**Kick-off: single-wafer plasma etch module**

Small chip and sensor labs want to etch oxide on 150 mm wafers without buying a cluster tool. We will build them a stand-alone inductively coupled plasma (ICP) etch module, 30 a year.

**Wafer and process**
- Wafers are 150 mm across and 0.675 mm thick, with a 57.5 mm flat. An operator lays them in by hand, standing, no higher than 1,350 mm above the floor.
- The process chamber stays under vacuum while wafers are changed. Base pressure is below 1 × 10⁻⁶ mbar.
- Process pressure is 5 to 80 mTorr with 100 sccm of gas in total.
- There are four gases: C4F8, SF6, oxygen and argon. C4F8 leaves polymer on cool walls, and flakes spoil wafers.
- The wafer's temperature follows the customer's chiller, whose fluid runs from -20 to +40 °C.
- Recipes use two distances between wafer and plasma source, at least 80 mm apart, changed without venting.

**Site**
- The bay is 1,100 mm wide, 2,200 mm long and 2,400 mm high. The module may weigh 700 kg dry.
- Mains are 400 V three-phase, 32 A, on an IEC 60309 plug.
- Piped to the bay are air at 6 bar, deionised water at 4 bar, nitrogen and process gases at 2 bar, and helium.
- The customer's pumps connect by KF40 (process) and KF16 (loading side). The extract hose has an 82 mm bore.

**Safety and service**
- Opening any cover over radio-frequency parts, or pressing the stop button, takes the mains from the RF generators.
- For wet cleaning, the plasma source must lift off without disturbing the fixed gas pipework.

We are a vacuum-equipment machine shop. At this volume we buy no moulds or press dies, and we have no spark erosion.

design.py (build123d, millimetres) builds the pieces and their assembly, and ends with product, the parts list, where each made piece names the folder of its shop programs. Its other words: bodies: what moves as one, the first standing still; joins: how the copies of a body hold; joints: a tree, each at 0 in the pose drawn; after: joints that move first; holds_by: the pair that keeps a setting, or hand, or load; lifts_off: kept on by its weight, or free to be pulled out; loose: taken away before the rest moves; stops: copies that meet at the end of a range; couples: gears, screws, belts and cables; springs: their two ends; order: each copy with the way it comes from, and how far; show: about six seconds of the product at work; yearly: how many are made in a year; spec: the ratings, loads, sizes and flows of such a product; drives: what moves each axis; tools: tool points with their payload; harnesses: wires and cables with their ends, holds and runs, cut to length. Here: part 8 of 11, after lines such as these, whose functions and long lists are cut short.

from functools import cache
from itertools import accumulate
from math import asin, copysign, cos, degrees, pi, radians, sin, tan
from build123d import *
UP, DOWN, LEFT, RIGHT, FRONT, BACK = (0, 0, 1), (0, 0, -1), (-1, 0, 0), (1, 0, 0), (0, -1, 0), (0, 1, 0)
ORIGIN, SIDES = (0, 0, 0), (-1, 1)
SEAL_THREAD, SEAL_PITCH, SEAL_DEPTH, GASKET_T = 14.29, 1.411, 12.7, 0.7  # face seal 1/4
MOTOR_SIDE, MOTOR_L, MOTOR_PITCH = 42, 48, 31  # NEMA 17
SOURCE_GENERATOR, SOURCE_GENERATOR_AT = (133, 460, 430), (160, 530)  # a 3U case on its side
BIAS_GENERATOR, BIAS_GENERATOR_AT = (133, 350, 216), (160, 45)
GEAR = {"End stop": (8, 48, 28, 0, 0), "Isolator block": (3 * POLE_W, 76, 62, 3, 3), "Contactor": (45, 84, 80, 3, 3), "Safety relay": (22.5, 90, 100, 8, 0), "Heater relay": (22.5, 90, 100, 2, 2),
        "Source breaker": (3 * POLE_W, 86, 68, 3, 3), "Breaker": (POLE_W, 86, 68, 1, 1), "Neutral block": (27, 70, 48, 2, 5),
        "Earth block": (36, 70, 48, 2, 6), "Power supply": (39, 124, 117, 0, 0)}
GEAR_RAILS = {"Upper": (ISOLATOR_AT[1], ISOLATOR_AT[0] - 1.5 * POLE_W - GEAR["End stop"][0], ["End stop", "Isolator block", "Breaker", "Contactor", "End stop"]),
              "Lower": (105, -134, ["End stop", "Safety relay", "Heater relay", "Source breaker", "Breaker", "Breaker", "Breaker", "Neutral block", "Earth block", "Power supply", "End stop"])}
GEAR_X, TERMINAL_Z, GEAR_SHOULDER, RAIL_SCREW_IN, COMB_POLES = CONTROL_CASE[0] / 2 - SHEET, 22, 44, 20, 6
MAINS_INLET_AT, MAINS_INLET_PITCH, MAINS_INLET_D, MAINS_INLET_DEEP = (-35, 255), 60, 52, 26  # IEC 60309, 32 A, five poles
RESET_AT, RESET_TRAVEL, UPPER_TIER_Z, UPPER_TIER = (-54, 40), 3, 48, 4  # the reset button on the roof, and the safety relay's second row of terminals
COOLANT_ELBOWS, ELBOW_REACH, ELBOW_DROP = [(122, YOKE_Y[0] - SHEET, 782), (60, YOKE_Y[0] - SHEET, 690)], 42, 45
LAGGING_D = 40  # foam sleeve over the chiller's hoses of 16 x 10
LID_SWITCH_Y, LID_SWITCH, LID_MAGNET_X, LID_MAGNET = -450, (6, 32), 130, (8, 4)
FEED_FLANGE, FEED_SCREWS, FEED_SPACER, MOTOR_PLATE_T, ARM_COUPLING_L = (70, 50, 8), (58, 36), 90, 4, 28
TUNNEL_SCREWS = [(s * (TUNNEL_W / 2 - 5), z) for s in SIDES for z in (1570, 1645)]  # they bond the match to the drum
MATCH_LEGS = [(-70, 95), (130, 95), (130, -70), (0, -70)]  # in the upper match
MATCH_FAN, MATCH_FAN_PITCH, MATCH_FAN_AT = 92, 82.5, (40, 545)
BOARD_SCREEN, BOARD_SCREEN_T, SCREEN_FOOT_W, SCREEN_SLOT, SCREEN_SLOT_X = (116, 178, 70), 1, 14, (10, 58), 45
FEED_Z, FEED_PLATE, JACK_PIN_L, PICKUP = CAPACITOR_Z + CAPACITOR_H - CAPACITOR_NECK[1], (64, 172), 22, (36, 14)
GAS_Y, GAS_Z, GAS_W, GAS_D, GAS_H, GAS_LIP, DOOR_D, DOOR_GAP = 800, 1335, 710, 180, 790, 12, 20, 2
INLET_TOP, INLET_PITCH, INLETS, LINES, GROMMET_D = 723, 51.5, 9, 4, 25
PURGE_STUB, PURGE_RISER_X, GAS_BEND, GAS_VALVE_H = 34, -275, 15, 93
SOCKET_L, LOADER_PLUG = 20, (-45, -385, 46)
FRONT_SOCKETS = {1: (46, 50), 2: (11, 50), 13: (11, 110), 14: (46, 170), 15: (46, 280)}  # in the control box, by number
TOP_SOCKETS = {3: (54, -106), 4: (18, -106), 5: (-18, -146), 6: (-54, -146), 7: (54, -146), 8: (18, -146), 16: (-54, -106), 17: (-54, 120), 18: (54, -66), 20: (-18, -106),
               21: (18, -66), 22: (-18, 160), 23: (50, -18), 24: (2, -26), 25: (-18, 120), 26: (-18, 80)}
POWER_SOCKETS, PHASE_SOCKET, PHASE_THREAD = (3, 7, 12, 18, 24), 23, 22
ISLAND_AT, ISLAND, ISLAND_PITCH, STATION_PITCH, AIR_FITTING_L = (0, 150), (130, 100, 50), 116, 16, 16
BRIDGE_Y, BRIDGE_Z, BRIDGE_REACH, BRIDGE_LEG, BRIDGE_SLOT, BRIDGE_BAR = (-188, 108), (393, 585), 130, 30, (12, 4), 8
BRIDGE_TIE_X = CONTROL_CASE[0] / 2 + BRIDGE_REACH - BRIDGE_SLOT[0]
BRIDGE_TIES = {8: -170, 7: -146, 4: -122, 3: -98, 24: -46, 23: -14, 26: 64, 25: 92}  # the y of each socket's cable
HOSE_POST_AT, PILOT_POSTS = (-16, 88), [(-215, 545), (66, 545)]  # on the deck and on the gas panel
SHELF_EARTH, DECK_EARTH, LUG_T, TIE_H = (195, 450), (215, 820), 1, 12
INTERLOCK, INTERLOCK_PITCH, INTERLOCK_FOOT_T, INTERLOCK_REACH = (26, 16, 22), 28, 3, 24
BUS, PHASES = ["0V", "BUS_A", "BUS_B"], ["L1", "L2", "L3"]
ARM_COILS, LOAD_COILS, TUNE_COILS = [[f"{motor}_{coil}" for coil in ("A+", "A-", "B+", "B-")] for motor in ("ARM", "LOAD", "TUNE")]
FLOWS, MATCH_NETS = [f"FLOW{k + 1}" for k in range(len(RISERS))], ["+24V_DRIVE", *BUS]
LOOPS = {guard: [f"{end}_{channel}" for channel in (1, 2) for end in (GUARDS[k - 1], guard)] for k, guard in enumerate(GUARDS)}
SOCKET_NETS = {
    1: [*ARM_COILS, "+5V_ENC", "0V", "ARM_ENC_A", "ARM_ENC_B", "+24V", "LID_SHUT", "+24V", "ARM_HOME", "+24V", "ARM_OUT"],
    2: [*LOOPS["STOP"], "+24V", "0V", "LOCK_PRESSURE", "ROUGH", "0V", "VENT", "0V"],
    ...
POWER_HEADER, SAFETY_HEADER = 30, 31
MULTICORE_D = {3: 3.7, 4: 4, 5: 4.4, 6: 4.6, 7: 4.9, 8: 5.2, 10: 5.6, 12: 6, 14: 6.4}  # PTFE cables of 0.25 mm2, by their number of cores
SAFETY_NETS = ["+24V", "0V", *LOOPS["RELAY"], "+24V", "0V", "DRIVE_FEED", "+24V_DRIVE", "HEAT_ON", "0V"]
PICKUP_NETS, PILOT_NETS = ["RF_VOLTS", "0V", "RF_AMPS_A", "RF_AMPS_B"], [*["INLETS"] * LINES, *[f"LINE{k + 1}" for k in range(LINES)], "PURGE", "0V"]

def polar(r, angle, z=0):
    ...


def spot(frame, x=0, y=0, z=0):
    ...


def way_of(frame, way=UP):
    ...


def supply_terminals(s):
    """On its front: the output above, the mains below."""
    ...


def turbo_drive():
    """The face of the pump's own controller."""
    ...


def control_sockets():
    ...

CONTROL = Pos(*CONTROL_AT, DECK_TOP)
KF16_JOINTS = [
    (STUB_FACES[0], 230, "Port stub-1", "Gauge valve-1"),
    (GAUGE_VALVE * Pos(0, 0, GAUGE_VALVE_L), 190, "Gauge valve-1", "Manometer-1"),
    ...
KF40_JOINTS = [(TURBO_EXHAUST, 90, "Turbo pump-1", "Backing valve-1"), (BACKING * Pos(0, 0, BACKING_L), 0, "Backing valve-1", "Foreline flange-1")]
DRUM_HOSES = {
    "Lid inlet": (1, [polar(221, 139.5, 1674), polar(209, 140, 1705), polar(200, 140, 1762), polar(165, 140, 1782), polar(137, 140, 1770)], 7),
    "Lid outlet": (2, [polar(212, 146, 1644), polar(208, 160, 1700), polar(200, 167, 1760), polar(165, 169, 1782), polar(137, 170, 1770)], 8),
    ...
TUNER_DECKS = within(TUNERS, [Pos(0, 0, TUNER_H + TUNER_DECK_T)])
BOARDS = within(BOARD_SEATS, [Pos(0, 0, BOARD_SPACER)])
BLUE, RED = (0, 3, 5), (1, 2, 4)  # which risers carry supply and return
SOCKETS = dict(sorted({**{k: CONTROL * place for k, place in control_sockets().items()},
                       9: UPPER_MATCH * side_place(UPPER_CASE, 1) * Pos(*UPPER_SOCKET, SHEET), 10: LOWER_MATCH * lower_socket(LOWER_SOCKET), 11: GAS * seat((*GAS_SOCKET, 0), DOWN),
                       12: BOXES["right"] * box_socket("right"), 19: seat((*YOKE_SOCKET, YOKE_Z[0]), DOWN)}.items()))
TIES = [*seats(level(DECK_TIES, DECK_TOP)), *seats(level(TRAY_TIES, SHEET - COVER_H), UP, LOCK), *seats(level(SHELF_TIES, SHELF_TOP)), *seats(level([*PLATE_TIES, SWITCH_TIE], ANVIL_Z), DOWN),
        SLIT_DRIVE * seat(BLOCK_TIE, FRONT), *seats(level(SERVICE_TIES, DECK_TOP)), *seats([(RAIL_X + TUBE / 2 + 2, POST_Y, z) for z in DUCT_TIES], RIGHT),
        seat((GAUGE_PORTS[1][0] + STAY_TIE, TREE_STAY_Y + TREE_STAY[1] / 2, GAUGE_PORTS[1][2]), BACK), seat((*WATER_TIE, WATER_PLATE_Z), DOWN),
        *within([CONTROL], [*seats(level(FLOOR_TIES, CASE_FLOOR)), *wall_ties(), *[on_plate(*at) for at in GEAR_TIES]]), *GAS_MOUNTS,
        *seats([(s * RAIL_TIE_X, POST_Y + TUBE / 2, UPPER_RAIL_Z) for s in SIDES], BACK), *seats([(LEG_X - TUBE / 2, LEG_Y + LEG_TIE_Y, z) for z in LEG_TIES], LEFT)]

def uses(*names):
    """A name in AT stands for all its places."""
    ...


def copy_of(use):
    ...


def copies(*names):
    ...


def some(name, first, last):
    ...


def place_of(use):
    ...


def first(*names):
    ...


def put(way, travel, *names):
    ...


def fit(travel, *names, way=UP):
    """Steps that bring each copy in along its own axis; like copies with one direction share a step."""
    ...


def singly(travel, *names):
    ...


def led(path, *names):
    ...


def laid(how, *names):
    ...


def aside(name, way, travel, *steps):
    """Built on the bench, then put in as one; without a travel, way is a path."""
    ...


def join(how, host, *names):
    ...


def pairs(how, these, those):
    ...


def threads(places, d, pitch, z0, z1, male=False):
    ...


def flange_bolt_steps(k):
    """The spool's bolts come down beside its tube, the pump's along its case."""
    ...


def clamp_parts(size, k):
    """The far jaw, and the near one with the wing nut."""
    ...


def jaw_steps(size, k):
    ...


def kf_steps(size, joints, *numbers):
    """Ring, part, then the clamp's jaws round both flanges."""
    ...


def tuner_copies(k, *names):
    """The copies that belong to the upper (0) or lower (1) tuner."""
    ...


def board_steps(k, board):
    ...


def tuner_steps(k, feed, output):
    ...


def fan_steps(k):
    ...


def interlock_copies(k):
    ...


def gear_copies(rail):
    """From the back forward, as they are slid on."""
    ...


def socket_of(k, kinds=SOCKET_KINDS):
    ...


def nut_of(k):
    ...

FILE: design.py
def from_the_lid(travel, *names):
    """Into the control box through its open left side, then along their own axes."""
    return [led([way_of(place_of(use), (0, 0, travel)), (-200, 0, 0)], use) for use in uses(*names)]


def seal_threads(ends):
    return threads(ends, SEAL_THREAD, SEAL_PITCH, -4.8, -15.7, True)


HOSE_BLUE, HOSE_RED = "#2f3a9e", "#d8322c"
SOURCE_HOSES = ["Lid supply hose", "Lid return hose", "Coil return hose", "Coil supply hose", "Clamp return hose", "Clamp supply hose"]


def socket(k, poles=12):
    return {"on": socket_of(k), "by": "M40 power 6" if k == PHASE_SOCKET else "M23 power 6" if k in POWER_SOCKETS else f"M23 {poles}", "at": spot(SOCKETS[k], z=SOCKET_L), "out": way_of(SOCKETS[k]), "keyed": f"sleeve X{k}"}


def end_on(use, by, at, out=UP, row=RIGHT, **more):
    """at, out and row are in the piece's own coordinates."""
    place = place_of(use)
    return {"on": copy_of(use), "by": by, "at": spot(place, *at), "out": way_of(place, out), "row": way_of(place, row), **more}


def tie(use, at, along):
    return {"tie": copy_of(use), "at": at, "along": along}


def mount(k, d, along, beside=0):
    """Lines that share a mount lie beside its middle."""
    return tie(f"Tie mount-{k}", spot(TIES[k - 1], beside, 0, TIE_H + d / 2), along)


def on_bridge(k, d):
    return tie("Cable bridge-1", spot(CONTROL, BRIDGE_TIE_X, BRIDGE_TIES[k], BRIDGE_Z[1] + d / 2), LEFT)


def on_hose_post(side, z, along=UP):
    return tie("Hose post-1", (HOSE_POST_AT[0] + 8 * side[0], HOSE_POST_AT[1] + 8 * side[1], z), along)


def cable(kind, d, amps, end, first_pin, *nets):
    """From a harness's first end, with its cores in the colours of DIN 47100; amps is one number, or one for each core."""
    colours = ("white", "brown", "green", "yellow", "grey", "pink", "blue", "red", "black", "violet", "grey-pink", "red-blue", "white-green", "brown-green")
    return {"kind": kind, "d": d, "from": "ctl", "to": end, "cores": [[net, str(first_pin + k), str(k + 1), colours[k], amps[k] if isinstance(amps, list) else amps] for k, net in enumerate(nets)]}


def link(name, kind, d, amps, k, far, run, **holds):
    """A ready-made cable from one of the control box's sockets."""
    return {"name": name, "ends": {"ctl": socket(k), "unit": far}, "holds": holds, "runs": [["unit", *run, "ctl"]], "cables": [{"kind": kind, "d": d, "from": "ctl", "to": "unit", "amps": amps}]}


def tube_line(name, kind, d, source, user, after, *run, **holds):
    line = {"name": name, "ends": {"source": source, "user": user}, "holds": holds, "runs": [["source", *run, "user"]], "cables": [{"kind": kind, "d": d, "from": "source", "to": "user"}]}
    return {**line, "after": after} if after else line


def air_line(name, d, station, side, far, after, *run, **holds):
    port = end_on("Valve island-1", "fitting", ((station - 3.5) * STATION_PITCH, 15 * side, ISLAND[2]))
    return tube_line(name, "PU hose black", d, port, far, after, *run, **holds)


def reed_end(k):
    return end_on(f"Reed switch-{k}", "lead", (8, 0, 0), RIGHT, UP, pitch=2.5)


def switch_cables(first_pin, *ends):
    """Two cores to each switch: its supply and the input that bears its name."""
    return [cable("2x0.14 PUR cable grey", 2.6, 0.01, end, first_pin + 2 * k, "+24V", end.upper()) for k, end in enumerate(ends)]


def interlock_end(k):
    return end_on(f"Interlock switch-{k}", "lead", (-6, 0, INTERLOCK[2]), pitch=3)


def lead_clip(k, d):
    place = place_of(f"Lead clip-{k}")
    return tie(f"Lead clip-{k}", spot(place, z=TIE_H + d / 2), way_of(place, BACK))


def air_end(copy):
    return end_on(copy, "fitting", (0, 0, AIR_FITTING_L))


def motor_end(copy):
    return end_on(copy, "lead", (0, MOTOR_SIDE / 2 + 6, 5 - MOTOR_L), BACK, pitch=1.8)


def fan_lead(k):
    return end_on(f"Match fan-{k}", "lead", (25, -MATCH_FAN / 2, 20), FRONT, pitch=2)


def socket_back(use, pitch=1.3):
    return end_on(use, "solder", (0, 0, -12), DOWN, pitch=pitch)


def outlet_back(k, pitch=5):
    contacts = ("U", "V", "W", "PE") if k == PHASE_SOCKET else ("1", "2", "PE")
    return {**socket_back(socket_of(k), pitch), "pins": {contact: spot(SOCKETS[k], pitch * (n - (len(contacts) - 1) / 2), 0, -12) for n, contact in enumerate(contacts)}}


def source_plug(s):
    """A half of the inline pair that parts the source's fan and probe from the band."""
    return {"on": "Drum spigot-1", "by": "Micro-Fit 2x2", "at": polar(259, 186, 1530), "out": (0, 0, s), "row": polar(1, 186)}


def header(board, number):
    return {"board": board, "ref": f"J{number}", "keyed": f"sleeve J{number}"}


def gathered(hold, **lengths):
    return [[end, length, hold] for end, length in lengths.items()]


def parted(hold, **lengths):
    return [[hold, length, end] for end, length in lengths.items()]


def twisted(*runs):
    return [{"via": run, "cover": "twisted"} for run in runs]


def multicore(a, b, amps, nets):
    """The thinnest stock cable that has a core for each net, pin to like pin."""
    cores = min(n for n in MULTICORE_D if n >= len(nets))
    return {**cable(f"{cores}x0.25 PTFE cable white", MULTICORE_D[cores], amps, b, 1, *nets), "from": a}


def inner_link(name, after, near, far, amps, nets, *run, **holds):
    """One cable between two units in a case."""
    return {"name": name, "after": after, "ends": {"near": near, "far": far}, "holds": holds, "runs": [["near", *run, "far"]], "cables": [multicore("near", "far", amps, nets)]}


def jumper(name, after, near, far, wire, amps, nets, *run, **holds):
    """Single wires, pin to like pin; the thin ones are twisted."""
    return {"name": name, "after": after, "ends": {"near": near, "far": far}, "holds": holds, "runs": twisted(["near", *run, "far"]) if "AWG" in wire else [["near", *run, "far"]],
            "wires": pin_to_pin("near", "far", wire, amps, nets)}


def pin_to_pin(a, b, wire, amps, nets):
    return [[net, f"{a}.{k + 1}", f"{b}.{k + 1}", f"{wire} {wire_colour(net)}", amps] for k, net in enumerate(nets)]


def wire_colour(net):
    live = {"L1": "brown", "L2": "black", "L3": "grey", "L": "brown", "N": "blue", "PE": "green-yellow", "0V": "black"}
    return live.get(net.rpartition("_")[2], "red" if net[0] == "+" else "white")


def terminals(use, s):
    """The upper (1) or lower (-1) terminals of a unit on a rail."""
    w, h, _, above, below = GEAR[use.rpartition("-")[0]]
    return end_on(use, "ferrule", (0, s * h / 2, TERMINAL_Z), (0, s, 0), pitch=w / (above if s > 0 else below))


def laced(k, y, aside=(0, 0)):
    """On a lacing bar; aside says on which side of it."""
    x, _, z = spot(place_of(f"Lacing bar-{k}"))
    return tie(f"Lacing bar-{k}", (x + aside[0], y, z + aside[1]), BACK)


def control_loom(name, sockets, runs, **holds):
    """From the backs of the control box's sockets to the controller board."""
    ends = {**{f"socket{k}": socket_back(socket_of(k)) for k in sockets}, **{f"J{k}": header("Controller board-1", k) for k in sockets}}
    return {"name": name, "after": "@control plate", "ends": ends, "holds": holds, "runs": runs,
            "cables": [multicore(f"J{k}", f"socket{k}", amps, SOCKET_NETS[k]) for k, amps in sockets.items()]}


def outlet_wires(end, live, net, amps, place, earth="PE"):
    """A single-phase outlet; place is its terminal on the neutral and earth blocks."""
    return [[net, live, f"{end}.1", "1.5 mm2 brown", amps], ["N", f"neutral.{place}", f"{end}.2", "1.5 mm2 blue", amps], ["PE", f"earth.{place}", f"{end}.{earth}", "1.5 mm2 green-yellow"]]


def tuner_harnesses(name, k, bus, bus_post, pickup, pickup_post, lid, **holds):
    """The match board's bus and the lid's switch from the socket, the board's two steppers, and the pickup at the jack. The screens are earthed at the socket and the jack."""
    board, (load, tune), frame = f"Match board-{k + 1}", tuner_copies(k, "Tuner motor"), BOARDS[k + 1]
    deck, sample = f"@tuner motors {k + 1}", end_on(f"RF pickup-{k + 1}", "lead", (0, -PICKUP[0] / 2, PICKUP[1] / 2), FRONT, pitch=2)
    return [{"name": f"{name} tuner", "after": deck, "ends": {"ctl": socket_back(socket_of(9 + k), 1.7), "board": header(board, 1), "lid": interlock_end(k + 1)},
             "holds": {"post": bus_post, **holds}, "runs": [["ctl", *bus, "board"], ["lid", *lid, "post"]],
             "cables": [cable("4x0.25 screened twisted-pair PTFE cable white", 4, 1, "board", 1, *MATCH_NETS), cable("4x0.14 screened PTFE cable white", 3, 0.03, "lid", 5, *LOOPS[("MATCH", "BIAS")[k]])]},
            inner_link(f"{name} load motor", deck, motor_end(load), header(board, 2), 1.7, LOAD_COILS, 110, spot(frame, -14, 0, 45), spot(frame, -30, 24, 45)),
            inner_link(f"{name} tune motor", deck, motor_end(tune), header(board, 3), 1.7, TUNE_COILS, 90, spot(frame, 8, 15, 40), spot(frame, 26, 22, 48)),
            {"name": f"{name} pickup", "after": deck, "ends": {"ctl": header(board, 4), "pickup": sample}, "holds": {"post": pickup_post}, "runs": [["pickup", *pickup, "ctl"]],
             "cables": [cable("4x0.14 screened PTFE cable white", 3, 0.02, "pickup", 1, *PICKUP_NETS)]}]


def screen_slot(k, i, j, z=48):
    """Where a cable passes the can of the upper (0) or lower (1) tuner."""
    return spot(TUNER_DECKS[k], i * SCREEN_SLOT_X, j * BOARD_SCREEN[1] / 2, z)


def pilot_port(row, side):
    return end_on("Pilot island-1", "fitting", ((2.5 - row) * STATION_PITCH, 15 * side, ISLAND[2]))


def gas_valve_port(k):
    return end_on(f"Gas valve-{k}", "fitting", (0, 0, GAS_VALVE_H))


def pilot_loom(name, side, feeds, branches=(240, 170, 120, 90)):
    """From one row of the pilot island's ports, by a post, to a column of gas valves."""
    column = SIDES.index(side)
    post = f"Pilot post-{column + 1}"
    return {"name": name, "after": "@gas panel", "holds": {"post": tie(post, spot(place_of(post), 9 * side, 0, FEED_SPACER - 14), (0, 1, 1))},
            "ends": {**{f"port{k + 1}": pilot_port(k, side) for k in range(LINES)}, **{f"valve{k + 1}": gas_valve_port(column * LINES + k + 1) for k in range(LINES)}},
            "runs": [[f"port{k + 1}", feeds[k], "post", branches[k], f"valve{k + 1}"] for k in range(LINES)],
            "cables": [{"kind": "PU hose blue", "d": 4, "from": f"port{k + 1}", "to": f"valve{k + 1}"} for k in range(LINES)]}


def chiller_line(name, k, *run):
    """From the platen's elbow to the deck's, with the slack for the platen's stroke."""
    platen, deck = [end_on(f"Coolant elbow-{n}", "fitting", (ELBOW_DROP, 0, ELBOW_REACH), RIGHT, UP) for n in (k, k + 2)]
    return tube_line(name, "lagged silicone hose red", LAGGING_D, platen, deck, None, *run)


JOINS = [
    # Frame: MIG fillets
    *join("weld", "Rear rail-1", "Rail cap", "Side rail", "Leg", "Castor pad-3", "Castor pad-4"),
    *[j for rail in copies("Side rail") for j in join("weld", rail, *some("Cross rail", 2, 4))],
    *[j for name in ("Base corner", "Post", "Castor pad", "Anchor pad") for j in pairs("weld", [name], ["Side rail"])],
    *join("weld", "Cross rail-1", "Base corner"), *join("weld", "Cross rail-5", "Post"), *join("weld", "Shelf rail-1", "Leg"),
    *pairs("weld", ["Bearer"], ["Post"]), *pairs("weld", ["Knee"], ["Post"]), *pairs("weld", ["Knee"], ["Bearer"]), *pairs("weld", ["Leg head"], ["Leg"]),
    *join("weld", "Leg-1", "Water plate"), *[j for k in (1, 2) for j in join("weld", f"Leg-{k}", *some("Leg sleeve", 2 * k - 1, 2 * k))],
    *pairs("press", ["Head cap"], ["Leg head", "Leg head"]),
    *pairs("weld", ["Anchor web"], ["Anchor foot"]), *pairs("weld", ["Anchor gusset"], ["Anchor foot"]), *pairs("weld", ["Anchor gusset"], ["Anchor web"]),
    # Chamber and platen: TIG welds, micro-plasma at the bellows, laser at the chuck's poles; vacuum braze; silicone bond under the chuck
    ["Liner-1", "Chamber-1", "rests"], ["Left shroud-1", "Left shroud top-1", "weld"], ["Right shroud-1", "Right shroud top-1", "weld"],
    *join("braze", "Electrode base-1", "Electrode", "Coolant tail", "Helium tail", "Bias rod"),
    ["Chuck-1", "Electrode-1", "glue"], ["Edge ring-1", "Electrode-1", "rests"], ["Platen stem-1", "Platen dish-1", "weld"],
    *pairs("weld", ["Pole rod"], ["Chuck pole"]), *join("glue", "Chuck-1", "Chuck pole", "Chuck dielectric"), *join("glue", "Electrode-1", "Rod sleeve", "Porous plug"),
    ["Tail union-1", "Helium tail-1", "crimp"], *pairs("crimp", ["Pole choke"], ["Pole rod"]), ["Pin guide-1", "Pin cup-1", "press"], *pairs("clamp", ["Hose clip"], ["Tail supply hose"] * 2 + ["Tail return hose"] * 2),
    *pairs("clamp", ["Reed switch"], [f"{name} cylinder" for name in ("Platen", "Pin", "Slit") for _ in SIDES]),
    ["Platen bellows-1", "Lower bellows flange-1", "weld"], ["Pin bellows-1", "Pin cup-1", "weld"], *join("press", "Pin spider-1", "Lift pin"),
    *join("press", "Upper yoke-1", *some("Ball bushing", 1, 2)), *join("press", "Lower yoke-1", *some("Ball bushing", 3, 4)),
    *pairs("crimp", ["Tail supply hose", "Tail return hose"], ["Coolant tail"]), *pairs("crimp", ["Tail supply hose", "Tail return hose"], ["Coolant elbow"]),
    # Slit valve and lock
    ["Gate bellows-1", "Bonnet-1", "weld"], ["Stem bush-1", "Actuator block-1", "press"], *pairs("press", ["Hinge pin"], ["Hinge block"]),
    *join("press", "Lock body-1", "Arm stop", "Rail dowel"),
    *join("weld", "Lock cover-1", "Cover side", "Stop well"), *join("press", "Slit body-1", "Slit dowel"), *join("press", "Slit gate-1", "Gate pad"),
    *pairs("glue", ["Lid magnet", "Lid switch", "Arm magnet"], ["Lock lid", "Lock body", "Carriage"]),
    # Pumping line: orbital welds and KF clamps
    *[[jaw, copy, "clamp"] for size, joints in ((16, KF16_JOINTS), (40, KF40_JOINTS)) for k, joint in enumerate(joints) for copy in joint[2:] for jaw in clamp_parts(size, k + 1)],
    *join("weld", "Foreline-1", "Foreline flange"), ["Heater jacket-1", "Foreline-1", "clamp"], *join("clamp", "Foreline-1", "Pipe saddle"),
    *join("weld", "Bypass hose-1", *some("Hose flange", 1, 2)),
    *pairs("weld", ["Roughing hose", "Vent hose"] * 2, [*some("Hose flange", 3, 4), "Roughing elbow", "Vent filter"]),
    # Source and drum: TIG welds; the coil's terminals are torch-brazed
    *join("glue", "Source spacer-1", "Magnet"), *join("clamp", "Screen-1", "Cooling clamp"), *pairs("weld", ["Clamp cover"], ["Cooling clamp"]),
    *[[f"{name} hose-1", copy_of(f"Drum fitting-{k}"), "crimp"] for name, (a, _, b) in DRUM_HOSES.items() for k in (a, b)],
    *join("solder", "Coil-1", "Coil terminal"), ["Water cover-1", "Source lid-1", "weld"], ["Drum crown-1", "Drum shell-1", "weld"],
    *join("weld", "Drum band-1", "Drum foot", "Drum spigot", "Sensor box", "Heater box"),
    # Cases: TIG seams. Control box: each unit's sprung foot grips its rail. Matching units: the feeds are soldered to the jacks, the inductor silver-soldered
    *[[f"{case} back-1", f"{case} hood-1", "weld"] for case in ("Control", "Upper match", "Lower match")],
    *[j for rail in GEAR_RAILS for j in join("clamp", f"{rail} gear rail-1", *gear_copies(rail))], ["Busbar-1", "Source breaker-1", "clamp"],
    *pairs("solder", ["Source feed", "Bias feed"], ["Source jack-1", "Bias jack-1"]), *join("solder", "Bias inductor-1", "Bias riser", "Inductor lug"),
    *pairs("glue", ["Cover magnet"], ["Upper match lid", "Lower match lid", "Yoke cover", "Drum shell"]),
    # Gas: TIG corners and orbital welds. Water: hoses gripped by their fittings' collets
    *join("weld", "Gas box-1", "Gas box floor", "Gas box roof"), *join("weld", "Gas manifold-1", "Gas link", "Weld gland-5", "Manifold plug"),
    *pairs("weld", [*some("Weld gland", 1, 4), "Weld gland-6"], ["Gas link"]), *join("weld", "Gas line-1", "Line gland", "Gas elbow"),
    *join("weld", "Purge line-1", "Weld gland-7", "Purge inlet"),
    *pairs("crimp", SOURCE_HOSES, [*some("Quick coupling", 1, 2), "Elbow fitting", "Fitting"]), *pairs("crimp", SOURCE_HOSES, ["Hose union"]),
    *pairs("crimp", ["Supply riser", "Return riser"], [f"Hose union-{k + 1}" for k in BLUE + RED]),
    *pairs("crimp", ["Supply riser", "Return riser", "Supply drop", "Return drop"], [f"Flow switch-{k + 1}" for k in 2 * (BLUE + RED)]),
    *pairs("crimp", ["Supply drop", "Return drop"], [f"Fitting-{k + 3}" for k in BLUE + RED]),
]

ORDER = [
    # Frame
    first("Rear rail"), *fit(20, "Rail cap"), put(FRONT, 60, "Side rail"), put(UP, 60, *some("Cross rail", 2, 4)), put(UP, 60, "Base corner"), put(UP, 60, "Cross rail-1"),
    put(DOWN, 20, "Castor pad", "Anchor pad"), put(UP, 60, "Post", "Leg"), put(BACK, 60, "Cross rail-5"), put(FRONT, 60, "Knee"), put(UP, 60, "Bearer"),
    put(FRONT, 100, "Shelf rail"), put(UP, 40, "Leg head"), put(FRONT, 80, "Water plate"), *fit(110, "Leg sleeve"), put(DOWN, 20, "Castor", "Castor wheel"),
    *singly(20, "Head cap"), put(RIGHT, 20, "Cable duct"), *fit(60, "Duct screw", *some("Tie mount", 17, 18), *some("Tie mount", 34, 38)),
    # Deck
    *aside("deck", [(0, 0, 35), (0, 1200, 0)], None,
           first("Deck"), put(UP, 20, "Source generator", "Bias generator"), *fit(30, "Source jack-2", "Bias jack-2", *some("Tie mount", 1, 4), *some("Tie mount", 13, 16), "Hose post", "Valve island"), *singly(60, "Island screw"),
           put(UP, 20, "Service panel"), *fit(20, "Service screw"), *fit(40, "Air regulator", *some("Bulkhead union", 1, 2), "Service nut", "Air fitting-1"),
           *aside("control box", UP, 20,
                  first("Control floor"), *fit(20, *some("Tie mount", 21, 22), "Earth screw-4"),
                  *aside("control hood", UP, 30,
                         first("Control hood"), put(BACK, 30, "Control back"), *fit(20, *map(socket_of, control_sockets())), put(UP, 60, "Reset switch", "Reset button"),
                         put(DOWN, 420, *map(nut_of, TOP_SOCKETS), "Reset nut"), *from_the_lid(25, *map(nut_of, sorted(FRONT_SOCKETS, key=FRONT_SOCKETS.get, reverse=True))),
                         put(DOWN, 340, "Lacing bar"), *fit(20, "Lacing screw")),
                  *fit(20, "Control hood screw"), *fit(40, "Mains inlet"), *from_the_lid(25, *some("Tie mount", 23, 24)), *from_the_lid(40, "Mains inlet screw"),
                  *aside("control plate", RIGHT, 140,
                         first("Control plate"), *fit(20, "Upper gear rail", "Lower gear rail", "Gear rail screw", "Gear rail nut"), *board_steps(0, "Controller board"),
                         *[put(FRONT, 320, copy) for rail in GEAR_RAILS for copy in gear_copies(rail)], led([(0, 0, 12), (-150, 0, 0)], "Busbar"), *fit(20, *some("Tie mount", 25, 28))),
                  *fit(20, "Control plate screw"), put(RIGHT, 20, "Cable bridge"), *fit(20, "Bridge screw"),
                  *aside("control lid", LEFT, 70, first("Control lid"), put(LEFT, 70, "Isolator", "Isolator knob"), *fit(60, "Isolator nut")), *fit(20, "Control lid screw")),
           *fit(20, *some("Unit screw", 1, 12)), *fit(40, *some("Coolant elbow", 3, 4), "Vent filter", *some("Elbow nut", 3, 5), "Roughing elbow", *some("Unit screw", 15, 16))),
    *singly(40, "Deck screw", "Purge valve"),
    # Chamber
    put(UP, 100, "Chamber"), *fit(80, "Chamber bolt"),
    *fit(30, *some("Window seal", 1, 2), *some("Window", 1, 2), "UV filter", *some("Window retainer", 1, 2), *some("Window screw", 1, 6)),
    *fit(60, *some("Stub seal", 1, 4), *some("Port stub", 1, 4), *some("Stub screw", 1, 16)),
    # Platen
    put(UP, 350, "Floor seal"),
    *aside("platen", UP, 580,
           first("Platen dish"), put(DOWN, 20, "Platen stem"), put(UP, 70, "Platen seal-1"), put(UP, 70, "Platen insulator"), put(UP, 50, "Platen seal-2"),
           *aside("electrode", UP, 480,
                  first("Electrode base"), put(UP, 20, "Electrode"), put(DOWN, 20, "Coolant tail", "Helium tail", "Bias rod"), put(DOWN, 50, "Rod sleeve"), put(UP, 20, "Porous plug"),
                  *aside("chuck", UP, 440,
                         first("Chuck"), *[step for k in (1, 2) for step in aside(f"pole {k}", UP, 440, first(f"Chuck pole-{k}"), put(DOWN, 10, f"Pole rod-{k}"))], put(UP, 10, "Chuck dielectric")),
                  *aside("pin lift", DOWN, 480,
                         first("Pin cup"), put(DOWN, 20, "Pin bellows"), put(DOWN, 80, "Pin stem"), put(UP, 50, "Pin guide"),
                         *aside("spider", UP, 40, first("Pin spider"), put(UP, 20, "Lift pin")),
                         *fit(80, "Spider screw"), put(DOWN, 20, "Push rod stud-1"), put(DOWN, 20, "Push rod"), put(DOWN, 20, "Push rod stud-2"), put(UP, 60, "Cup seal")),
                  *fit(40, "Cup screw")),
           *fit(60, "Electrode bush", "Electrode screw"),
           *aside("bellows", DOWN, 400, first("Lower bellows flange"), put(UP, 20, "Platen bellows"), put(UP, 20, "Upper bellows flange"), put(UP, 20, "Platen seal-3")),
           *singly(30, "Upper flange screw")),
    *singly(60, "Lower flange screw"), put(UP, 350, "Liner"), put(UP, 130, "Edge ring"), put(UP, 130, "Wafer"),
    put(DOWN, 40, "Guide stud"), put(DOWN, 40, "Guide shaft"),
    *aside("upper yoke", DOWN, 240, first("Upper yoke"), put(DOWN, 30, *some("Ball bushing", 1, 2)), put(DOWN, 20, "Yoke pillar"), *fit(40, *some("Yoke screw", 1, 4))),
    *fit(240, "Stem screw"), led([(0, 0, -230), (400, 0, 0)], "Pin cylinder", "Pin piston"), *fit(220, "Pin cylinder screw"), *fit(20, *some("Small air fitting", 1, 2)),
    put(DOWN, 60, *some("Reed switch", 3, 4)), put(DOWN, 70, "Pole choke"), put(DOWN, 20, "Tail union"), put(DOWN, 40, "Bias strap"), *fit(20, "Bias strap screw"),
    *aside("lower yoke", DOWN, 100, first("Lower yoke"), put(UP, 30, *some("Ball bushing", 3, 4)), put(UP, 20, "Chuck supply"), *fit(70, "Chuck supply screw", *interlock_copies(3)),
           *fit(20, *some("Small air fitting", 3, 4), "Small throttle fitting", *some("Helium fitting", 3, 4), socket_of(19))), *fit(40, *some("Yoke screw", 5, 8)),
    put(DOWN, 20, "Cylinder plate"), *fit(50, "Guide screw"),
    put(DOWN, 80, "Platen cylinder", "Platen piston"), *fit(170, "Platen cylinder screw"), *fit(20, *some("Throttle fitting", 1, 2), *some("Tie mount", 9, 11)), put(DOWN, 150, *some("Reed switch", 1, 2)),
    *aside("yoke front", FRONT, 60, first("Yoke front"), *fit(40, *some("Coolant elbow", 1, 2), *some("Elbow nut", 1, 2))), *fit(20, "Yoke front screw"),
    laid("threaded", "Tail supply hose", "Tail return hose"), laid("threaded", "Hose clip"),
    *aside("yoke cover", RIGHT, 300, first("Yoke cover"), *fit(20, "Cover magnet-3")), *fit(20, "Yoke cover screw"),
    # Slit valve
    *aside("slit valve", FRONT, 100,
           first("Slit body"), *fit(20, "Slit dowel", *some("Slit seal", 1, 2)),
           *aside("gate", DOWN, 160, first("Bonnet"), put(UP, 20, "Gate bellows"), put(UP, 140, "Gate stem"), put(DOWN, 30, "Slit rod stud"),
                  put(UP, 120, "Bonnet seal"), put(UP, 30, "Slit gate"), *fit(20, "Slit seal-3", "Gate pad"), *fit(40, "Gate screw")),
           *fit(40, "Bonnet screw"), *aside("actuator", DOWN, 50, first("Actuator block"), put(UP, 40, "Stem bush")), *fit(100, "Actuator screw"),
           put(DOWN, 90, "Slit cylinder", "Slit piston"), *fit(120, "Slit cylinder screw"), *fit(20, "Slit pilot", "Throttle fitting-3", "Tie mount-12"), put(DOWN, 100, *some("Reed switch", 5, 6))),
    led([(0, -26, 0), (-40, 0, 0)], *some("Slit bolt", 1, 2)), led([(0, -26, 0), (40, 0, 0)], *some("Slit bolt", 3, 4)),
    # Load lock
    *aside("lock", FRONT, 60,
           first("Lock body"), put(UP, 110, "Arm stop", "Rail dowel"), put(UP, 40, "Lid switch"), *fit(60, "Arm sensor"), put(UP, 110, "Rail", "Rail block"), {**put(UP, 110, "Rail screw"), "aside": {"Rail block-1": [0, 40, 0]}},
           put(DOWN, 20, "Feedthrough seal"), put(DOWN, 90, "Feedthrough", "Feedthrough shaft"), *fit(110, "Vent diffuser"), *fit(30, "Motor spacer"), put(DOWN, 50, "Arm coupling"),
           *aside("arm motor", DOWN, 40, first("Motor plate"), put(DOWN, 40, "Arm motor", "Arm motor shaft"), *fit(30, "Arm motor screw")), *fit(60, "Motor plate screw", "Arm coupling screw"),
           put(UP, 110, "Drive pulley"), *fit(15, "Pulley screw"), put(UP, 110, "Tensioner"), *fit(110, "Tensioner screw"), put(UP, 110, "Idler pulley", "Idler stud"), laid("wound", "Belt"),
           *aside("carriage", UP, 110, first("Carriage"), put(UP, 30, "Arm magnet")), *fit(90, "Carriage screw"), put(UP, 110, "Belt clamp"), *fit(15, "Belt clamp screw"),
           put(UP, 90, "Arm beam"), *fit(90, "Beam screw"), put(UP, 90, "Blade"), *fit(90, "Blade screw"),
           put(UP, 30, "Lock seal"), put(UP, 30, "Lock top"), *fit(30, "Lock top screw"), put(UP, 20, "Lid seal"),
           *fit(60, *some("Stub seal", 5, 7), *some("Port stub", 5, 7), *some("Stub screw", 17, 28)), put(DOWN, 30, "Cover batten"), *fit(40, "Batten screw")),
    led([(0, 26, 0), (-40, 0, 0)], *some("Slit bolt", 5, 6)), led([(0, 26, 0), (40, 0, 0)], *some("Slit bolt", 7, 8)),
    *aside("lid", UP, 40, first("Lock lid"), put(UP, 20, "Handle foot", "Handle tube"), *fit(40, "Handle screw"), put(DOWN, 10, "Lid magnet"),
           *[put(way, 45, f"Hinge barrel-{k}", f"Hinge pin-{k}") for k, way in ((1, LEFT), (2, RIGHT))], *fit(20, "Hinge block", way=RIGHT)),
    *fit(30, "Hinge screw"),
    *kf_steps(16, KF16_JOINTS, 11, 12, 13, 14, 15),
    *aside("lock cover", DOWN, 330, first("Lock cover"), put(BACK, 20, "Cover side", "Stop well"), put(FRONT, 90, "Stop switch", "Stop button"), *fit(60, "Stop nut")),

    *aside("tray", DOWN, 40, first("Cover tray"), *fit(20, *some("Tie mount", 5, 6))), *fit(20, "Cover screw"), put(DOWN, 10, "Tray grommet"),
    # Gauges and pumping line
    *kf_steps(16, KF16_JOINTS, 1, 2, 3, 9, 10, 16, 17), *fit(10, "Gauge pilot"), put(BACK, 20, "KF16 ring-4"),
    *aside("gauge tree", BACK, 30, first("Gauge tree"), *kf_steps(16, KF16_JOINTS, 5, 6, 7)), *jaw_steps(16, 4),
    put(BACK, 20, "ISO ring-1"), put(BACK, 60, "Pump spool"), *flange_bolt_steps(1),
    put(RIGHT, 20, "Tree stay"), put(BACK, 20, "ISO ring-2"), put(BACK, 100, "Throttle body", "Throttle plate"), *flange_bolt_steps(13), put(LEFT, 20, "Tree cap"), *fit(100, "Tree screw"), *fit(10, "Tie mount-19"),
    put(BACK, 20, "ISO ring-3"), put(BACK, 100, "Turbo pump", "Turbo rotor"), *flange_bolt_steps(25),
    *kf_steps(40, KF40_JOINTS, 1), *kf_steps(16, KF16_JOINTS, 8), *fit(10, *some("Air fitting", 2, 4)),
    put(DOWN, 8, "KF40 ring-2"),
    *aside("foreline", [(0, 0, -8), (0, 20, 0)], None, first("Foreline"), *fit(20, "Foreline flange", way=DOWN), laid("wound", "Heater jacket")), *jaw_steps(40, 2),
    led([(0, 0, -25), (400, 0, 0)], "Pipe saddle-2"), put(RIGHT, 400, "Saddle block"), *fit(20, *some("Unit screw", 13, 14)), put(UP, 40, "Pipe saddle-1"), *fit(80, "Saddle screw"),
    laid("threaded", "Bypass hose", "Roughing hose", "Vent hose"),
    # Source
    put(UP, 20, "Chamber seal", "Thermal break"),
    *aside("spacer", UP, 40, first("Source spacer"), put(DOWN, 100, "Magnet"), put(UP, 100, "Cartridge heater"), *fit(30, "Heater screw", "Heater cutout", "Spacer probe", "Lead clip", "Earth screw-3"),
           *fit(30, *some("Window seal", 3, 4), *some("Window", 3, 4), *some("Window retainer", 3, 4), *some("Window screw", 7, 12))),
    *fit(40, "Spacer bolt"), put(UP, 20, "Tube seal-1"), put(UP, 20, "Source tube"), put(UP, 220, "Screen"),
    *aside("lower clamp", UP, 220, first("Cooling clamp-1"), put(UP, 10, "Clamp cover-1")), *fit(70, "Clamp bush-1", "Cooling clamp screw-1"),
    put(UP, 40, "Earth strap"), *fit(20, "Clamp earth screw", "Earth strap screw"),
    put(UP, 30, "Source pillar"),
    *aside("coil", UP, 160, first("Coil"), *fit(20, "Coil terminal", way=RIGHT), *fit(15, *some("Drum fitting", 9, 10)), *fit(30, "Coil comb", way=RIGHT)), *fit(20, "Comb screw"),
    *aside("upper clamp", UP, 40, first("Cooling clamp-2"), put(UP, 10, "Clamp cover-2")), *fit(70, "Clamp bush-2", "Cooling clamp screw-2"), *fit(15, *some("Drum fitting", 11, 14)), put(UP, 20, "Tube seal-2"),
    *aside("left shroud", UP, 400, first("Left shroud top"), put(DOWN, 20, "Left shroud")),
    *aside("right shroud", UP, 400, first("Right shroud top"), put(DOWN, 20, "Right shroud")),
    *aside("band", UP, 420,
           first("Drum band"), put(DOWN, 20, "Drum foot"), put(UP, 280, "Drum spigot"), *fit(30, "Sensor box", "Heater box", way=RIGHT),
           *fit(20, "Band grommet", "Cover switch", socket_of(12), nut_of(12), "Sensor socket-1", "Sensor nut-1", "Heater terminal", "Heater terminal screw"),
           *fit(20, "Catch plate", "Port cover", way=RIGHT), *fit(20, "Catch screw", "Port screw", "Fibre port"),
           put(BACK, 30, "Back panel"), put(BACK, 30, "RF tunnel"), *fit(30, "Water block", way=RIGHT), *fit(20, "Back screw", *some("Drum fitting", 1, 6))),
    *fit(260, "Foot screw"), put(BACK, 170, "Coil strap"), *fit(15, "Strap screw"),
    *aside("source lid", UP, 60, first("Source lid"), put(UP, 20, "Water cover"), put(DOWN, 20, "Shower plate"), put(BACK, 20, "Inlet seal"), *fit(20, "Shower screw", "Gas inlet", *some("Drum fitting", 7, 8))), *fit(60, "Source lid bolt"),
    laid("threaded", *[f"{name} hose" for name in DRUM_HOSES]), *fit(20, "Fan post"), put(UP, 20, "Drum fan"), *fit(40, "Drum fan screw"), *fit(20, "Sensor box lid", "Heater box lid", "Box lid screw"),
    # Shelf, gas line, drum cover and matching units
    *aside("shelf", [(0, 0, 2), (0, 700, 0)], None, first("Shelf"), put(UP, 20, "Match leg", "Fibre bobbin", "Endpoint detector"), *fit(40, "Shelf unit screw")),
    put(UP, 20, "Valve controller"), *fit(40, "Controller screw"), put(BACK, 60, "Shelf shim"), *fit(30, "Shelf screw"),
    *[put(BACK, 110, copy) for copy in ("Gasket-17", "Gas union", "Gasket-21")],
    *aside("gas line", BACK, 110, first("Gas line"), put(LEFT, 20, "Gas elbow"), *fit(20, "Line gland")), *fit(40, "Gas elbow screw"),
    *aside("cover", UP, 430, first("Drum shell"), put(UP, 20, "Drum crown"), *fit(20, "Cover magnet-4")), *fit(20, "Star knob", "Panel screw"),
    *aside("upper match", BACK, 80, first("Upper match floor"), *fit(30, *interlock_copies(1)), *tuner_steps(0, "Source feed", "Coil link"), put(UP, 20, "Coil return"), *fit(20, "Return screw"),
           *aside("upper hood", UP, 300, first("Upper match hood"), put(BACK, 30, "Upper match back"), *fan_steps(2)), *fit(20, "Upper hood screw"), put(FRONT, 20, "Match stay"), *singly(40, "Stay screw")),
    *[led([(0, 0, 74), (copysign(135, x) - x, 0, 0), (0, -y / 3, 0), (copysign(60, x), 0, 0)], use) for (x, y), use in zip(MATCH_LEGS, uses("Match leg screw"))],
    *[led([(0, 14, 0), (copysign(70, x), 0, 0), (0, 20, 0), (copysign(60, x), 0, 0)], use) for (x, _), use in zip(TUNNEL_SCREWS, uses("Tunnel screw"))],
    *[led([way_of(place_of(use), (0, 0, lift)), (200, 0, 0)], use) for k in (1, 2) for use, lift in ((f"Lap screw-{k}", 14), (f"Lap nut-{k}", 8))],
    *aside("upper side", RIGHT, 24, first("Upper match side"), *fit(40, "Source jack-1", "RF pickup-1", socket_of(9), nut_of(9))),
    *aside("upper lid", LEFT, 20, first("Upper match lid"), *fit(20, "Cover magnet-1")), *fit(12, "Upper side screw"), *fit(20, "Source plug"),
    *aside("lower match", LEFT, 200, first("Lower match floor"), *fit(30, *interlock_copies(2)), *tuner_steps(1, "Bias feed", "Bias riser"), led([(0, 17, 0), (25, 0, 0)], "Standoff"), *fit(20, "Standoff screw-1"),
           led([(0, 0, -14), (-150, -50, 0)], "Standoff screw-2"),
           *aside("inductor", UP, 20, first("Bias inductor"), put(RIGHT, 20, "Inductor lug")),
           *aside("lower hood", UP, 560, first("Lower match hood"), put(BACK, 30, "Lower match back")), *fit(20, "Lower hood screw"),
           led([(0, 0, 330), (0, 22, 0), (-120, 0, 0)], "RF pickup-2"), *fit(24, "Bias jack-1", socket_of(10), nut_of(10), "Sensor socket-2", "Sensor nut-2"), put(RIGHT, 20, "Lower match side"), *fit(20, "Lower side screw")),
    *fit(30, "Match hanger screw", "Lap screw-3"), led([(8, 0, 0), (0, 35, 0), (-200, 0, 0)], "Lap nut-3"),
    *aside("lower lid", LEFT, 60, first("Lower match lid"), *fan_steps(1), *fit(30, "Fan grommet", "Cover magnet-2")), *fit(20, "Lower lid screw", "Bias plug"),
    # Gas box
    *aside("gas box", BACK, 220, first("Gas box"), put(DOWN, 20, "Gas box floor"), put(UP, 20, "Gas box roof"),
           *fit(30, "Gas grommet", "Panel spacer", "Spacer screw", "Door switch", "Door switch screw", "Extract switch", "Gas floor nut-1")),
    *fit(30, "Gas box bolt"), put(BACK, 15, "Gasket-18"),
    *aside("gas panel", BACK, 230, first("Gas panel"),
           *aside("gas sticks", BACK, 80, first("Gas manifold"), put(UP, 20, "Manifold plug"), put(FRONT, 20, "Weld gland-5"), put(LEFT, 20, "Gas link"), put(LEFT, 20, *some("Weld gland", 1, 4), "Weld gland-6"),
                  put(LEFT, 20, *some("Gasket", 13, 16), "Gasket-20"), put(LEFT, 20, *some("Gas valve", 5, 9)), put(LEFT, 20, *some("Gasket", 9, 12), "Gasket-19"), put(LEFT, 20, "Flow controller", "Weld gland-7"),
                  put(LEFT, 20, *some("Gasket", 5, 8)), put(LEFT, 20, *some("Gas valve", 1, 4)), put(LEFT, 20, *some("Gasket", 1, 4)), put(LEFT, 20, "Gas filter", "Purge line")),
           *fit(130, "Stick screw"), *fit(20, "Pilot island", "Pilot post", *some("Tie mount", 29, 33)), *fit(60, "Pilot island screw"), *board_steps(3, "Gas board")),
    *fit(30, "Gas panel screw"), led([(GAS_LIP + 2, 0, 0), (0, 200, 0)], "Purge inlet nut"), *fit(40, "Purge inlet"),
    *fit(90, socket_of(11), nut_of(11), "Bulkhead union-3", "Gas floor nut-2"), *fit(16, "Seal cap", way=DOWN), *fit(20, "Extract spigot", "Extract nut"),
    *aside("gas door", [(12, 0, 0), (0, 40, 0)], None, first("Gas door"), put(BACK, 40, "Latch body", "Latch wing"), *fit(40, "Latch nut"), put(FRONT, 20, "Latch cam"), *fit(20, "Cam screw")),
    put(RIGHT, 20, "Box leaf", "Door leaf"), *fit(20, "Box leaf screw", "Door leaf screw"),
    # Water
    put(UP, 20, "Helium controller"), *fit(30, "Helium screw"), *fit(10, *some("Helium fitting", 1, 2), *some("Helium fitting", 5, 6)), put(LEFT, 100, "Water header"), *fit(130, "Header bolt"),
    put(DOWN, 50, "Flow switch"), *fit(40, "Flow switch nut"), *fit(15, "Quick coupling", "Elbow fitting", "Fitting", "Pump water fitting", "Tie mount-20"),
    laid("threaded", "Supply drop", "Return drop"), put(UP, 20, "Supply riser", "Return riser"), put(UP, 20, "Hose union"), laid("threaded", *SOURCE_HOSES),
    # The anchors are laid on the lid
    *[step for k in (1, 2) for step in aside(f"anchor {k}", UP, 100, first(f"Anchor foot-{k}"), put(UP, 20, f"Anchor web-{k}"), put(UP, 100, f"Anchor gusset-{k}"))],
    put(FRONT, 20, "Loader plug"), *fit(10, *some("Tie mount", 7, 8)), *singly(20, *some("Earth screw", 1, 2)),
]

# Supplies: 400 V three-phase 32 A from the inlet through the isolator, the contactor and the breakers to the source generator (8 A a phase);
# 230 V to the bias generator (5 A), the four spacer heaters (7 A, by the heater relay), the pump's controller (4 A) and the foreline jacket
# (0.7 A). Ahead of the contactor, 230 V to the supply of 24 V 10 A, which feeds all else through the controller board's three fuses.
# Safety circuit: the stop button or an open RF cover drops the safety relay. One of its contacts drops the contactor and so the mains; the
# other takes the 24 V from drives, chuck supply and the enables of RF and gas. Only the reset button, through the contactor's mirror
# contact, brings it back.
# The three looms join the board to the signal sockets. One RS-485 bus reaches both generators, the pump, both matches, the gas box, the throttle and the helium.
# Lock drive: the arm's stepper and encoder, its two end sensors and the lid's switch. Lock services: stop button (two channels to the
# contactor's safety relay), roughing and vent valves, lock gauge. Cylinder switches: both ends of the platen's and the gate's travel, and
# the link to the rack that stands apart. Platen services and Yoke wiring: the pins' switches, and the chuck's supply behind the
# safety relay; Chuck HV: its two poles, each through a choke. The gate's valve is bistable; the platen's springs to its closed centre and halts it.
# Heaters and Spacer heaters: four cartridges behind the cut-out, and the spacer's earth. Drum sensors, Drum and Source wiring: the fan, the spacer's
# Pt100 and the cover's switch. The safety relay, the Flow switches and the Vacuum switch enable RF and gas. Gauges: manometer, foreline gauge and
# switch, gauge valve's pilot. Pressure control: supply and bus to the throttle's controller, and on by Endpoint to the detector, whose fibre
# is unplugged for transport. Source and Bias match, and their tuners: boards, pickups, four steppers, two fans.
# Water at 4 bar: lid, coil, clamps and the pump's base. Chiller supply and return: water and glycol from the deck's bulkheads to the platen.
# Gas control: the gas board, its flow controllers, and the pilot coils behind the door and extract switches.
# Source RF and Bias RF: generator to match. Earth: shelf to deck.
# Air at 5.5 bar: regulator, island, three cylinders, three vacuum valves, and by the pilot island nine gas valves.
# Nitrogen: the pump's purge, and by the vent filter the lock. Helium: the back of the wafer, and by the dump valve the foreline.
HARNESSES = [
    {"name": "Mains feed", "after": "@control plate",
     "ends": {"inlet": end_on("Mains inlet-1", "ferrule", (0, 0, -MAINS_INLET_DEEP), DOWN, pitch=8), "isolator": terminals("Isolator block-1", -1),
              "neutral": terminals("Neutral block-1", 1), "earth": terminals("Earth block-1", 1), "case": end_on("Earth screw-4", "ring M5", (0, 0, -LUG_T), FRONT, UP)},
     "holds": {"back": laced(1, 530, (-10, 0)), "front": laced(1, 475, (-9, 0))},
     "runs": [["inlet", 170, (-190, 600, 370), "back", 57, "front", 150, (-150, 425, 298), (-110, 412, 300), "isolator"], ["back", 145, (-160, 560, 326), (-110, 552, 312), "neutral"],
              ["back", 165, (-160, 580, 326), (-110, 582, 310), "earth"], ["back", 225, (-185, 570, 280), (-200, 565, 180), "case"]],
     "wires": [*pin_to_pin("inlet", "isolator", "6 mm2", 16, [f"MAINS_{phase}" for phase in PHASES]), ["N", "inlet.4", "neutral.1", "6 mm2 blue", 7],
               ["PE", "inlet.5", "earth.1", "6 mm2 green-yellow"], ["PE", "earth.2", "case.1", "6 mm2 green-yellow"]]},
    {"name": "Isolator links", "after": "@control plate",
     "ends": {"isolator": terminals("Isolator block-1", 1), "contactor": terminals("Contactor-1", 1), "breaker": terminals("Breaker-1", 1)},
     "runs": [["isolator", 125, (-100, 445, 465), "contactor"], ["isolator", 95, (-118, 425, 445), "breaker"]],
     "wires": [*pin_to_pin("isolator", "contactor", "6 mm2", 15, PHASES), ["L1", "isolator.1", "breaker.1", "2.5 mm2 brown", 1.3]]},
    jumper("Contactor links", "@control plate", terminals("Contactor-1", -1), terminals("Source breaker-1", 1), "6 mm2", 15, [f"SWITCHED_{phase}" for phase in PHASES], 56),
    {"name": "Mains outlets", "after": "@control plate",
     "ends": {**{name: terminals(use, -1) for name, use in (("source", "Source breaker-1"), ("control", "Breaker-1"), ("bias", "Breaker-2"), ("heat", "Breaker-3"), ("pump", "Breaker-4"),
                                                            ("relay", "Heater relay-1"), ("neutral", "Neutral block-1"), ("earth", "Earth block-1"))},
              **{f"socket{k}": outlet_back(k) for k in (3, 7, 18, 23, 24)}, "supply": end_on("Power supply-1", "ferrule", supply_terminals(-1), pitch=7.5)},
     "holds": {"bar": laced(1, 500, (0, -6)), "back": mount(22, 12, FRONT), "floor": mount(21, 14, FRONT), "fork": {"at": (-135, 395, 162), "along": FRONT},
               "low": mount(26, 15, UP), "high": mount(27, 15, UP), "roof": mount(28, 12, BACK)},
     "runs": [["control", 110, (-120, 460, 303), "bar", 215, (-165, 560, 260), (-160, 590, 185), "back"], ["supply", 165, (-205, 625, 165), (-150, 615, 158), "back"], ["earth", 100, (-110, 595, 165), "back"],
              {"via": ["back", 75, "floor", 100, "fork", 115, (-100, 360, 165), "low", 215, "high", 115, (-82, 380, 472), "roof"], "cover": "ties"},
              *gathered("floor", neutral=100, pump=80), *gathered("fork", heat=145, bias=125, source=90, relay=61),
              *parted("high", socket3=130, socket7=120), ["high", 155, (-95, 410, 492), "socket18"], *parted("roof", socket23=100, socket24=120)],
     "wires": [*[[f"SOURCE_{phase}", f"source.{k + 1}", f"socket23.{pole}", f"2.5 mm2 {wire_colour(phase)}", 8] for k, (phase, pole) in enumerate(zip(PHASES, "UVW"))],
               ["PE", "earth.6", "socket23.PE", "2.5 mm2 green-yellow"], ["HEAT_L", "heat.1", "relay.1", "1.5 mm2 brown", 7],
               *outlet_wires("supply", "control.1", "CONTROL_L", 1.3, 1, 3), *outlet_wires("socket24", "bias.1", "BIAS_L", 5, 2), *outlet_wires("socket7", "relay.2", "HEATER_L", 7, 3),
               *outlet_wires("socket3", "pump.1", "PUMP_L", 4, 4), *outlet_wires("socket18", "pump.1", "PUMP_L", 0.7, 5)]},
    jumper("24 V supply", "@control plate", end_on("Power supply-1", "ferrule", supply_terminals(1), pitch=7.5), header("Controller board-1", POWER_HEADER), "1.5 mm2", 8, ["SUPPLY", "0V"],
           170, (-208, 630, 310), (-160, 625, 335)),
    {"name": "Safety circuit", "after": "@control plate",
     "ends": {"board": header("Controller board-1", SAFETY_HEADER), "safety": terminals("Safety relay-1", 1), "relay": terminals("Heater relay-1", 1),
              "drives": end_on("Safety relay-1", "ferrule", (0, GEAR["Safety relay"][1] / 2, UPPER_TIER_Z), BACK, pitch=GEAR["Safety relay"][0] / UPPER_TIER),
              "contactor": end_on("Contactor-1", "ferrule", (0, 0, GEAR["Contactor"][2] - 3), pitch=5.5), "reset": end_on("Reset switch-1", "ferrule", (0, 0, -45), DOWN, pitch=8)},
     "holds": {"plate": mount(25, 8, FRONT), "fork": {"at": (-178, 515, 345), "along": (-1, 0, 1)}},
     "runs": [["board", 130, (-110, 520, 315), (-78, 490, 309), "plate"], ["plate", 85, (-80, 405, 318), "safety"], ["plate", 95, (-105, 410, 318), "drives"], ["plate", 48, "relay"],
              *twisted(["plate", 180, (-80, 500, 315), (-140, 515, 330), "fork"], ["fork", 90, (-190, 495, 375), "contactor"], ["fork", 170, (-200, 535, 420), "reset"])],
     "cables": [multicore("board", "safety", 0.25, SAFETY_NETS[:6])],
     "wires": [["COIL", "safety.8", "contactor.1", "AWG22 white", 0.2], ["CONTACTOR_OPEN", "contactor.4", "reset.1", "AWG22 white", 0.02], ["RESET_PRESSED", "reset.2", "safety.7", "AWG22 white", 0.02],
               *[[SAFETY_NETS[k], f"board.{k + 1}", to, f"AWG20 {wire_colour(SAFETY_NETS[k])}", amps]
                 for k, (to, amps) in enumerate((("contactor.3", 0.02), ("contactor.2", 0.2), ("drives.1", 3), ("drives.2", 3), ("relay.1", 0.02), ("relay.2", 0.02)), 6)]]},
    control_loom("Front loom", {1: 1.7, 2: 0.25, 13: 0.05, 14: 0.3, 15: 0.3},
                 [["socket1", 150, (-150, 362, 200), "low"], ["socket2", 125, (-160, 368, 192), "low"], ["socket13", 175, (-160, 368, 280), "high"], ["socket14", 150, (-150, 355, 320), "high"],
                  ["socket15", 110, "front"], ["low", 135, "high", 105, "front", 105, "back"], *parted("back", J1=100, J2=125, J13=190, J14=155, J15=105)],
                 low=mount(23, 11, UP), high=mount(24, 14, UP), front=laced(2, 395, (8, -6)), back=laced(2, 495, (10, 0))),
    control_loom("Roof loom", {4: 1, 5: 1, 6: 1, 8: 0.1, 16: 0.9, 20: 0.2, 21: 2},
                 [["front", 51, "back"], *gathered("front", socket4=110, socket5=125, socket6=130, socket8=135, socket16=105, socket20=100), ["socket21", 115, "back"],
                  *parted("back", J4=145, J5=135, J6=120, J8=180, J16=220, J20=165, J21=200)],
                 front=laced(2, 435, (0, 9)), back=laced(2, 485, (0, 9))),
    control_loom("Rear loom", {17: 0.25, 22: 0.01, 25: 0.05, 26: 0.05},
                 [*[[f"socket{k}", length, (-200, 675, 485), "bar"] for k, length in ((17, 130), (22, 120), (25, 145), (26, 180))],
                  *parted("bar", J17=125, J22=120, J25=115, J26=145)], bar=laced(2, 650, (-6, 6))),
    {"name": "Lock drive",
     "ends": {"ctl": socket(1, 17), "motor": motor_end("Arm motor-1"), "lid_shut": end_on("Lid switch-1", "lead", (0, 0, LID_SWITCH[1]), pitch=2.5),
              "arm_home": end_on("Arm sensor-1", "lead", (0, 0, 8), pitch=4), "arm_out": end_on("Arm sensor-2", "lead", (0, 0, 8), pitch=4)},
     "holds": {"deck": mount(1, 14, FRONT), "edge": mount(2, 14, FRONT), "tray": mount(5, 14, RIGHT)},
     "runs": [{"via": ["ctl", 210, "deck", 195, "edge", 985, (-85, -293, 165), (-66, -397, 240), (-60, -506, 355), (-52, -596, 520), (-30, -700, 700), (-10, -724, 795), "tray"], "cover": "conduit 10"},
              ["tray", 215, (100, -760, 900), "motor"],
              ["tray", 435, (105, -740, 870), (125, -758, 1020), (141, -762, 1100), "lid_shut"], ["tray", 340, (85, -745, 880), (38, -820, 1040), "arm_home"], ["tray", 565, (100, -700, 850), (60, -420, 960), "arm_out"]],
     "cables": [cable("8x0.25 screened cable black", 5.6, [1.7] * 4 + [0.05] * 4, "motor", 1, "ARM_A+", "ARM_A-", "ARM_B+", "ARM_B-", "+5V_ENC", "0V", "ARM_ENC_A", "ARM_ENC_B"),
                *switch_cables(9, "lid_shut", "arm_home", "arm_out")]},
    {"name": "Lock services",
     "ends": {"ctl": socket(2), "stop": end_on("Stop switch-1", "ferrule", (0, 0, -45), DOWN, pitch=4), "gauge": end_on("Pirani gauge-2", "lead", (0, 0, 87), pitch=5),
              "rough": end_on("Lock valve-1", "lead", (0, 0, 121), pitch=8), "vent": end_on("Lock valve-2", "lead", (0, 0, 121), pitch=8)},
     "holds": {"deck": mount(3, 14, FRONT), "edge": mount(4, 14, FRONT), "tray": mount(6, 14, LEFT)},
     "runs": [{"via": ["ctl", 210, "deck", 195, "edge", 1000, (-120, -295, 215), (-90, -415, 340), (-80, -540, 500), (-60, -640, 620), (-32, -718, 795), "tray"], "cover": "conduit 10"},
              *[["tray", length, via, end] for length, via, end in
                ((360, (-100, -750, 1000), "stop"), (185, (-110, -700, 890), "gauge"), (265, (-120, -620, 860), "vent"), (415, (-130, -520, 840), "rough"))]],
     "cables": [cable("4x0.34 PUR cable yellow", 4.4, 0.1, "stop", 1, *LOOPS["STOP"]), cable("3x0.14 PUR cable grey", 3, 0.1, "gauge", 5, "+24V", "0V", "LOCK_PRESSURE"),
                *[cable("2x0.25 PUR cable black", 3.2, 0.25, end, pin, end.upper(), "0V") for end, pin in (("rough", 8), ("vent", 10))]]},
    link("Turbo", "3x1.5 screened cable", 9, 4, 3, end_on("Turbo pump-1", "lead", spot(turbo_drive(), y=-20), RIGHT, UP),
         [675, (255, 640, 1070), (250, 540, 860), (170, 445, 745), "bridge", 280, (-55, 402, 755)], bridge=on_bridge(3, 9)),
    link("Pump control", "4x0.25 screened cable grey", 5, 0.05, 26, end_on("Turbo pump-1", "M12 5", spot(turbo_drive(), y=20), RIGHT, UP),
         [580, (262, 695, 1070), (215, 630, 830), "bridge", 310, (-100, 580, 742)], bridge=on_bridge(26, 5)),
    link("Source power", "4x2.5 cable black", 11, 8, 23, end_on("Source generator-1", "lead", (0, -10, SOURCE_GENERATOR[2])), [235, (140, 505, 690), "bridge", 260, (-55, 488, 770)], bridge=on_bridge(23, 11)),
    link("Bias power", "3x1.5 cable black", 8.5, 5, 24, end_on("Bias generator-1", "lead", (30, 140, BIAS_GENERATOR[2])),
         [595, (195, 240, 560), (175, 400, 630), "bridge", 338, (-60, 462, 765), (-142, 476, 720)], bridge=on_bridge(24, 8.5)),
    link("Generator control", "4x0.25 screened cable grey", 5, 0.05, 25, end_on("Source generator-1", "D-sub 9", (-20, 90, SOURCE_GENERATOR[2])), [175, "bridge", 310, (-100, 612, 742)], bridge=on_bridge(25, 5)),
    {"name": "Generator bus",
     "ends": {"source": end_on("Source generator-1", "D-sub 9", (-30, -205, SOURCE_GENERATOR[2])), "bias": end_on("Bias generator-1", "D-sub 9", (-20, 150, BIAS_GENERATOR[2]))},
     "runs": [["source", 380, (130, 290, 650), (135, 225, 560), "bias"]], "cables": [{"kind": "4x0.25 screened cable grey", "d": 5, "from": "source", "to": "bias", "amps": 0.05}]},
    link("Source match", "8x0.25 screened twisted-pair cable black", 7, 1, 4, socket(9),
         [450, (310, 490, 1560), (200, 560, 1440), (160, 545, 1370), "shelf", 865, (305, 535, 1230), (290, 500, 900), (200, 420, 745), "bridge", 285, (-75, 390, 750)], shelf=mount(8, 7, RIGHT), bridge=on_bridge(4, 7)),
    link("Gas control", "bus and supply cable white", 10, 1, 5, socket(11),
         [895, (-255, 835, 1150), (-235, 735, 1090), (-245, 578, 1085), (-250, 410, 1095), (-200, 318, 1090), (-168, 305, 1000), "rail", 290], rail=mount(34, 10, DOWN)),
    link("Bias match", "8x0.25 screened twisted-pair robot cable", 6.2, 1, 6, socket(10), [300, (-200, 350, 780)]),
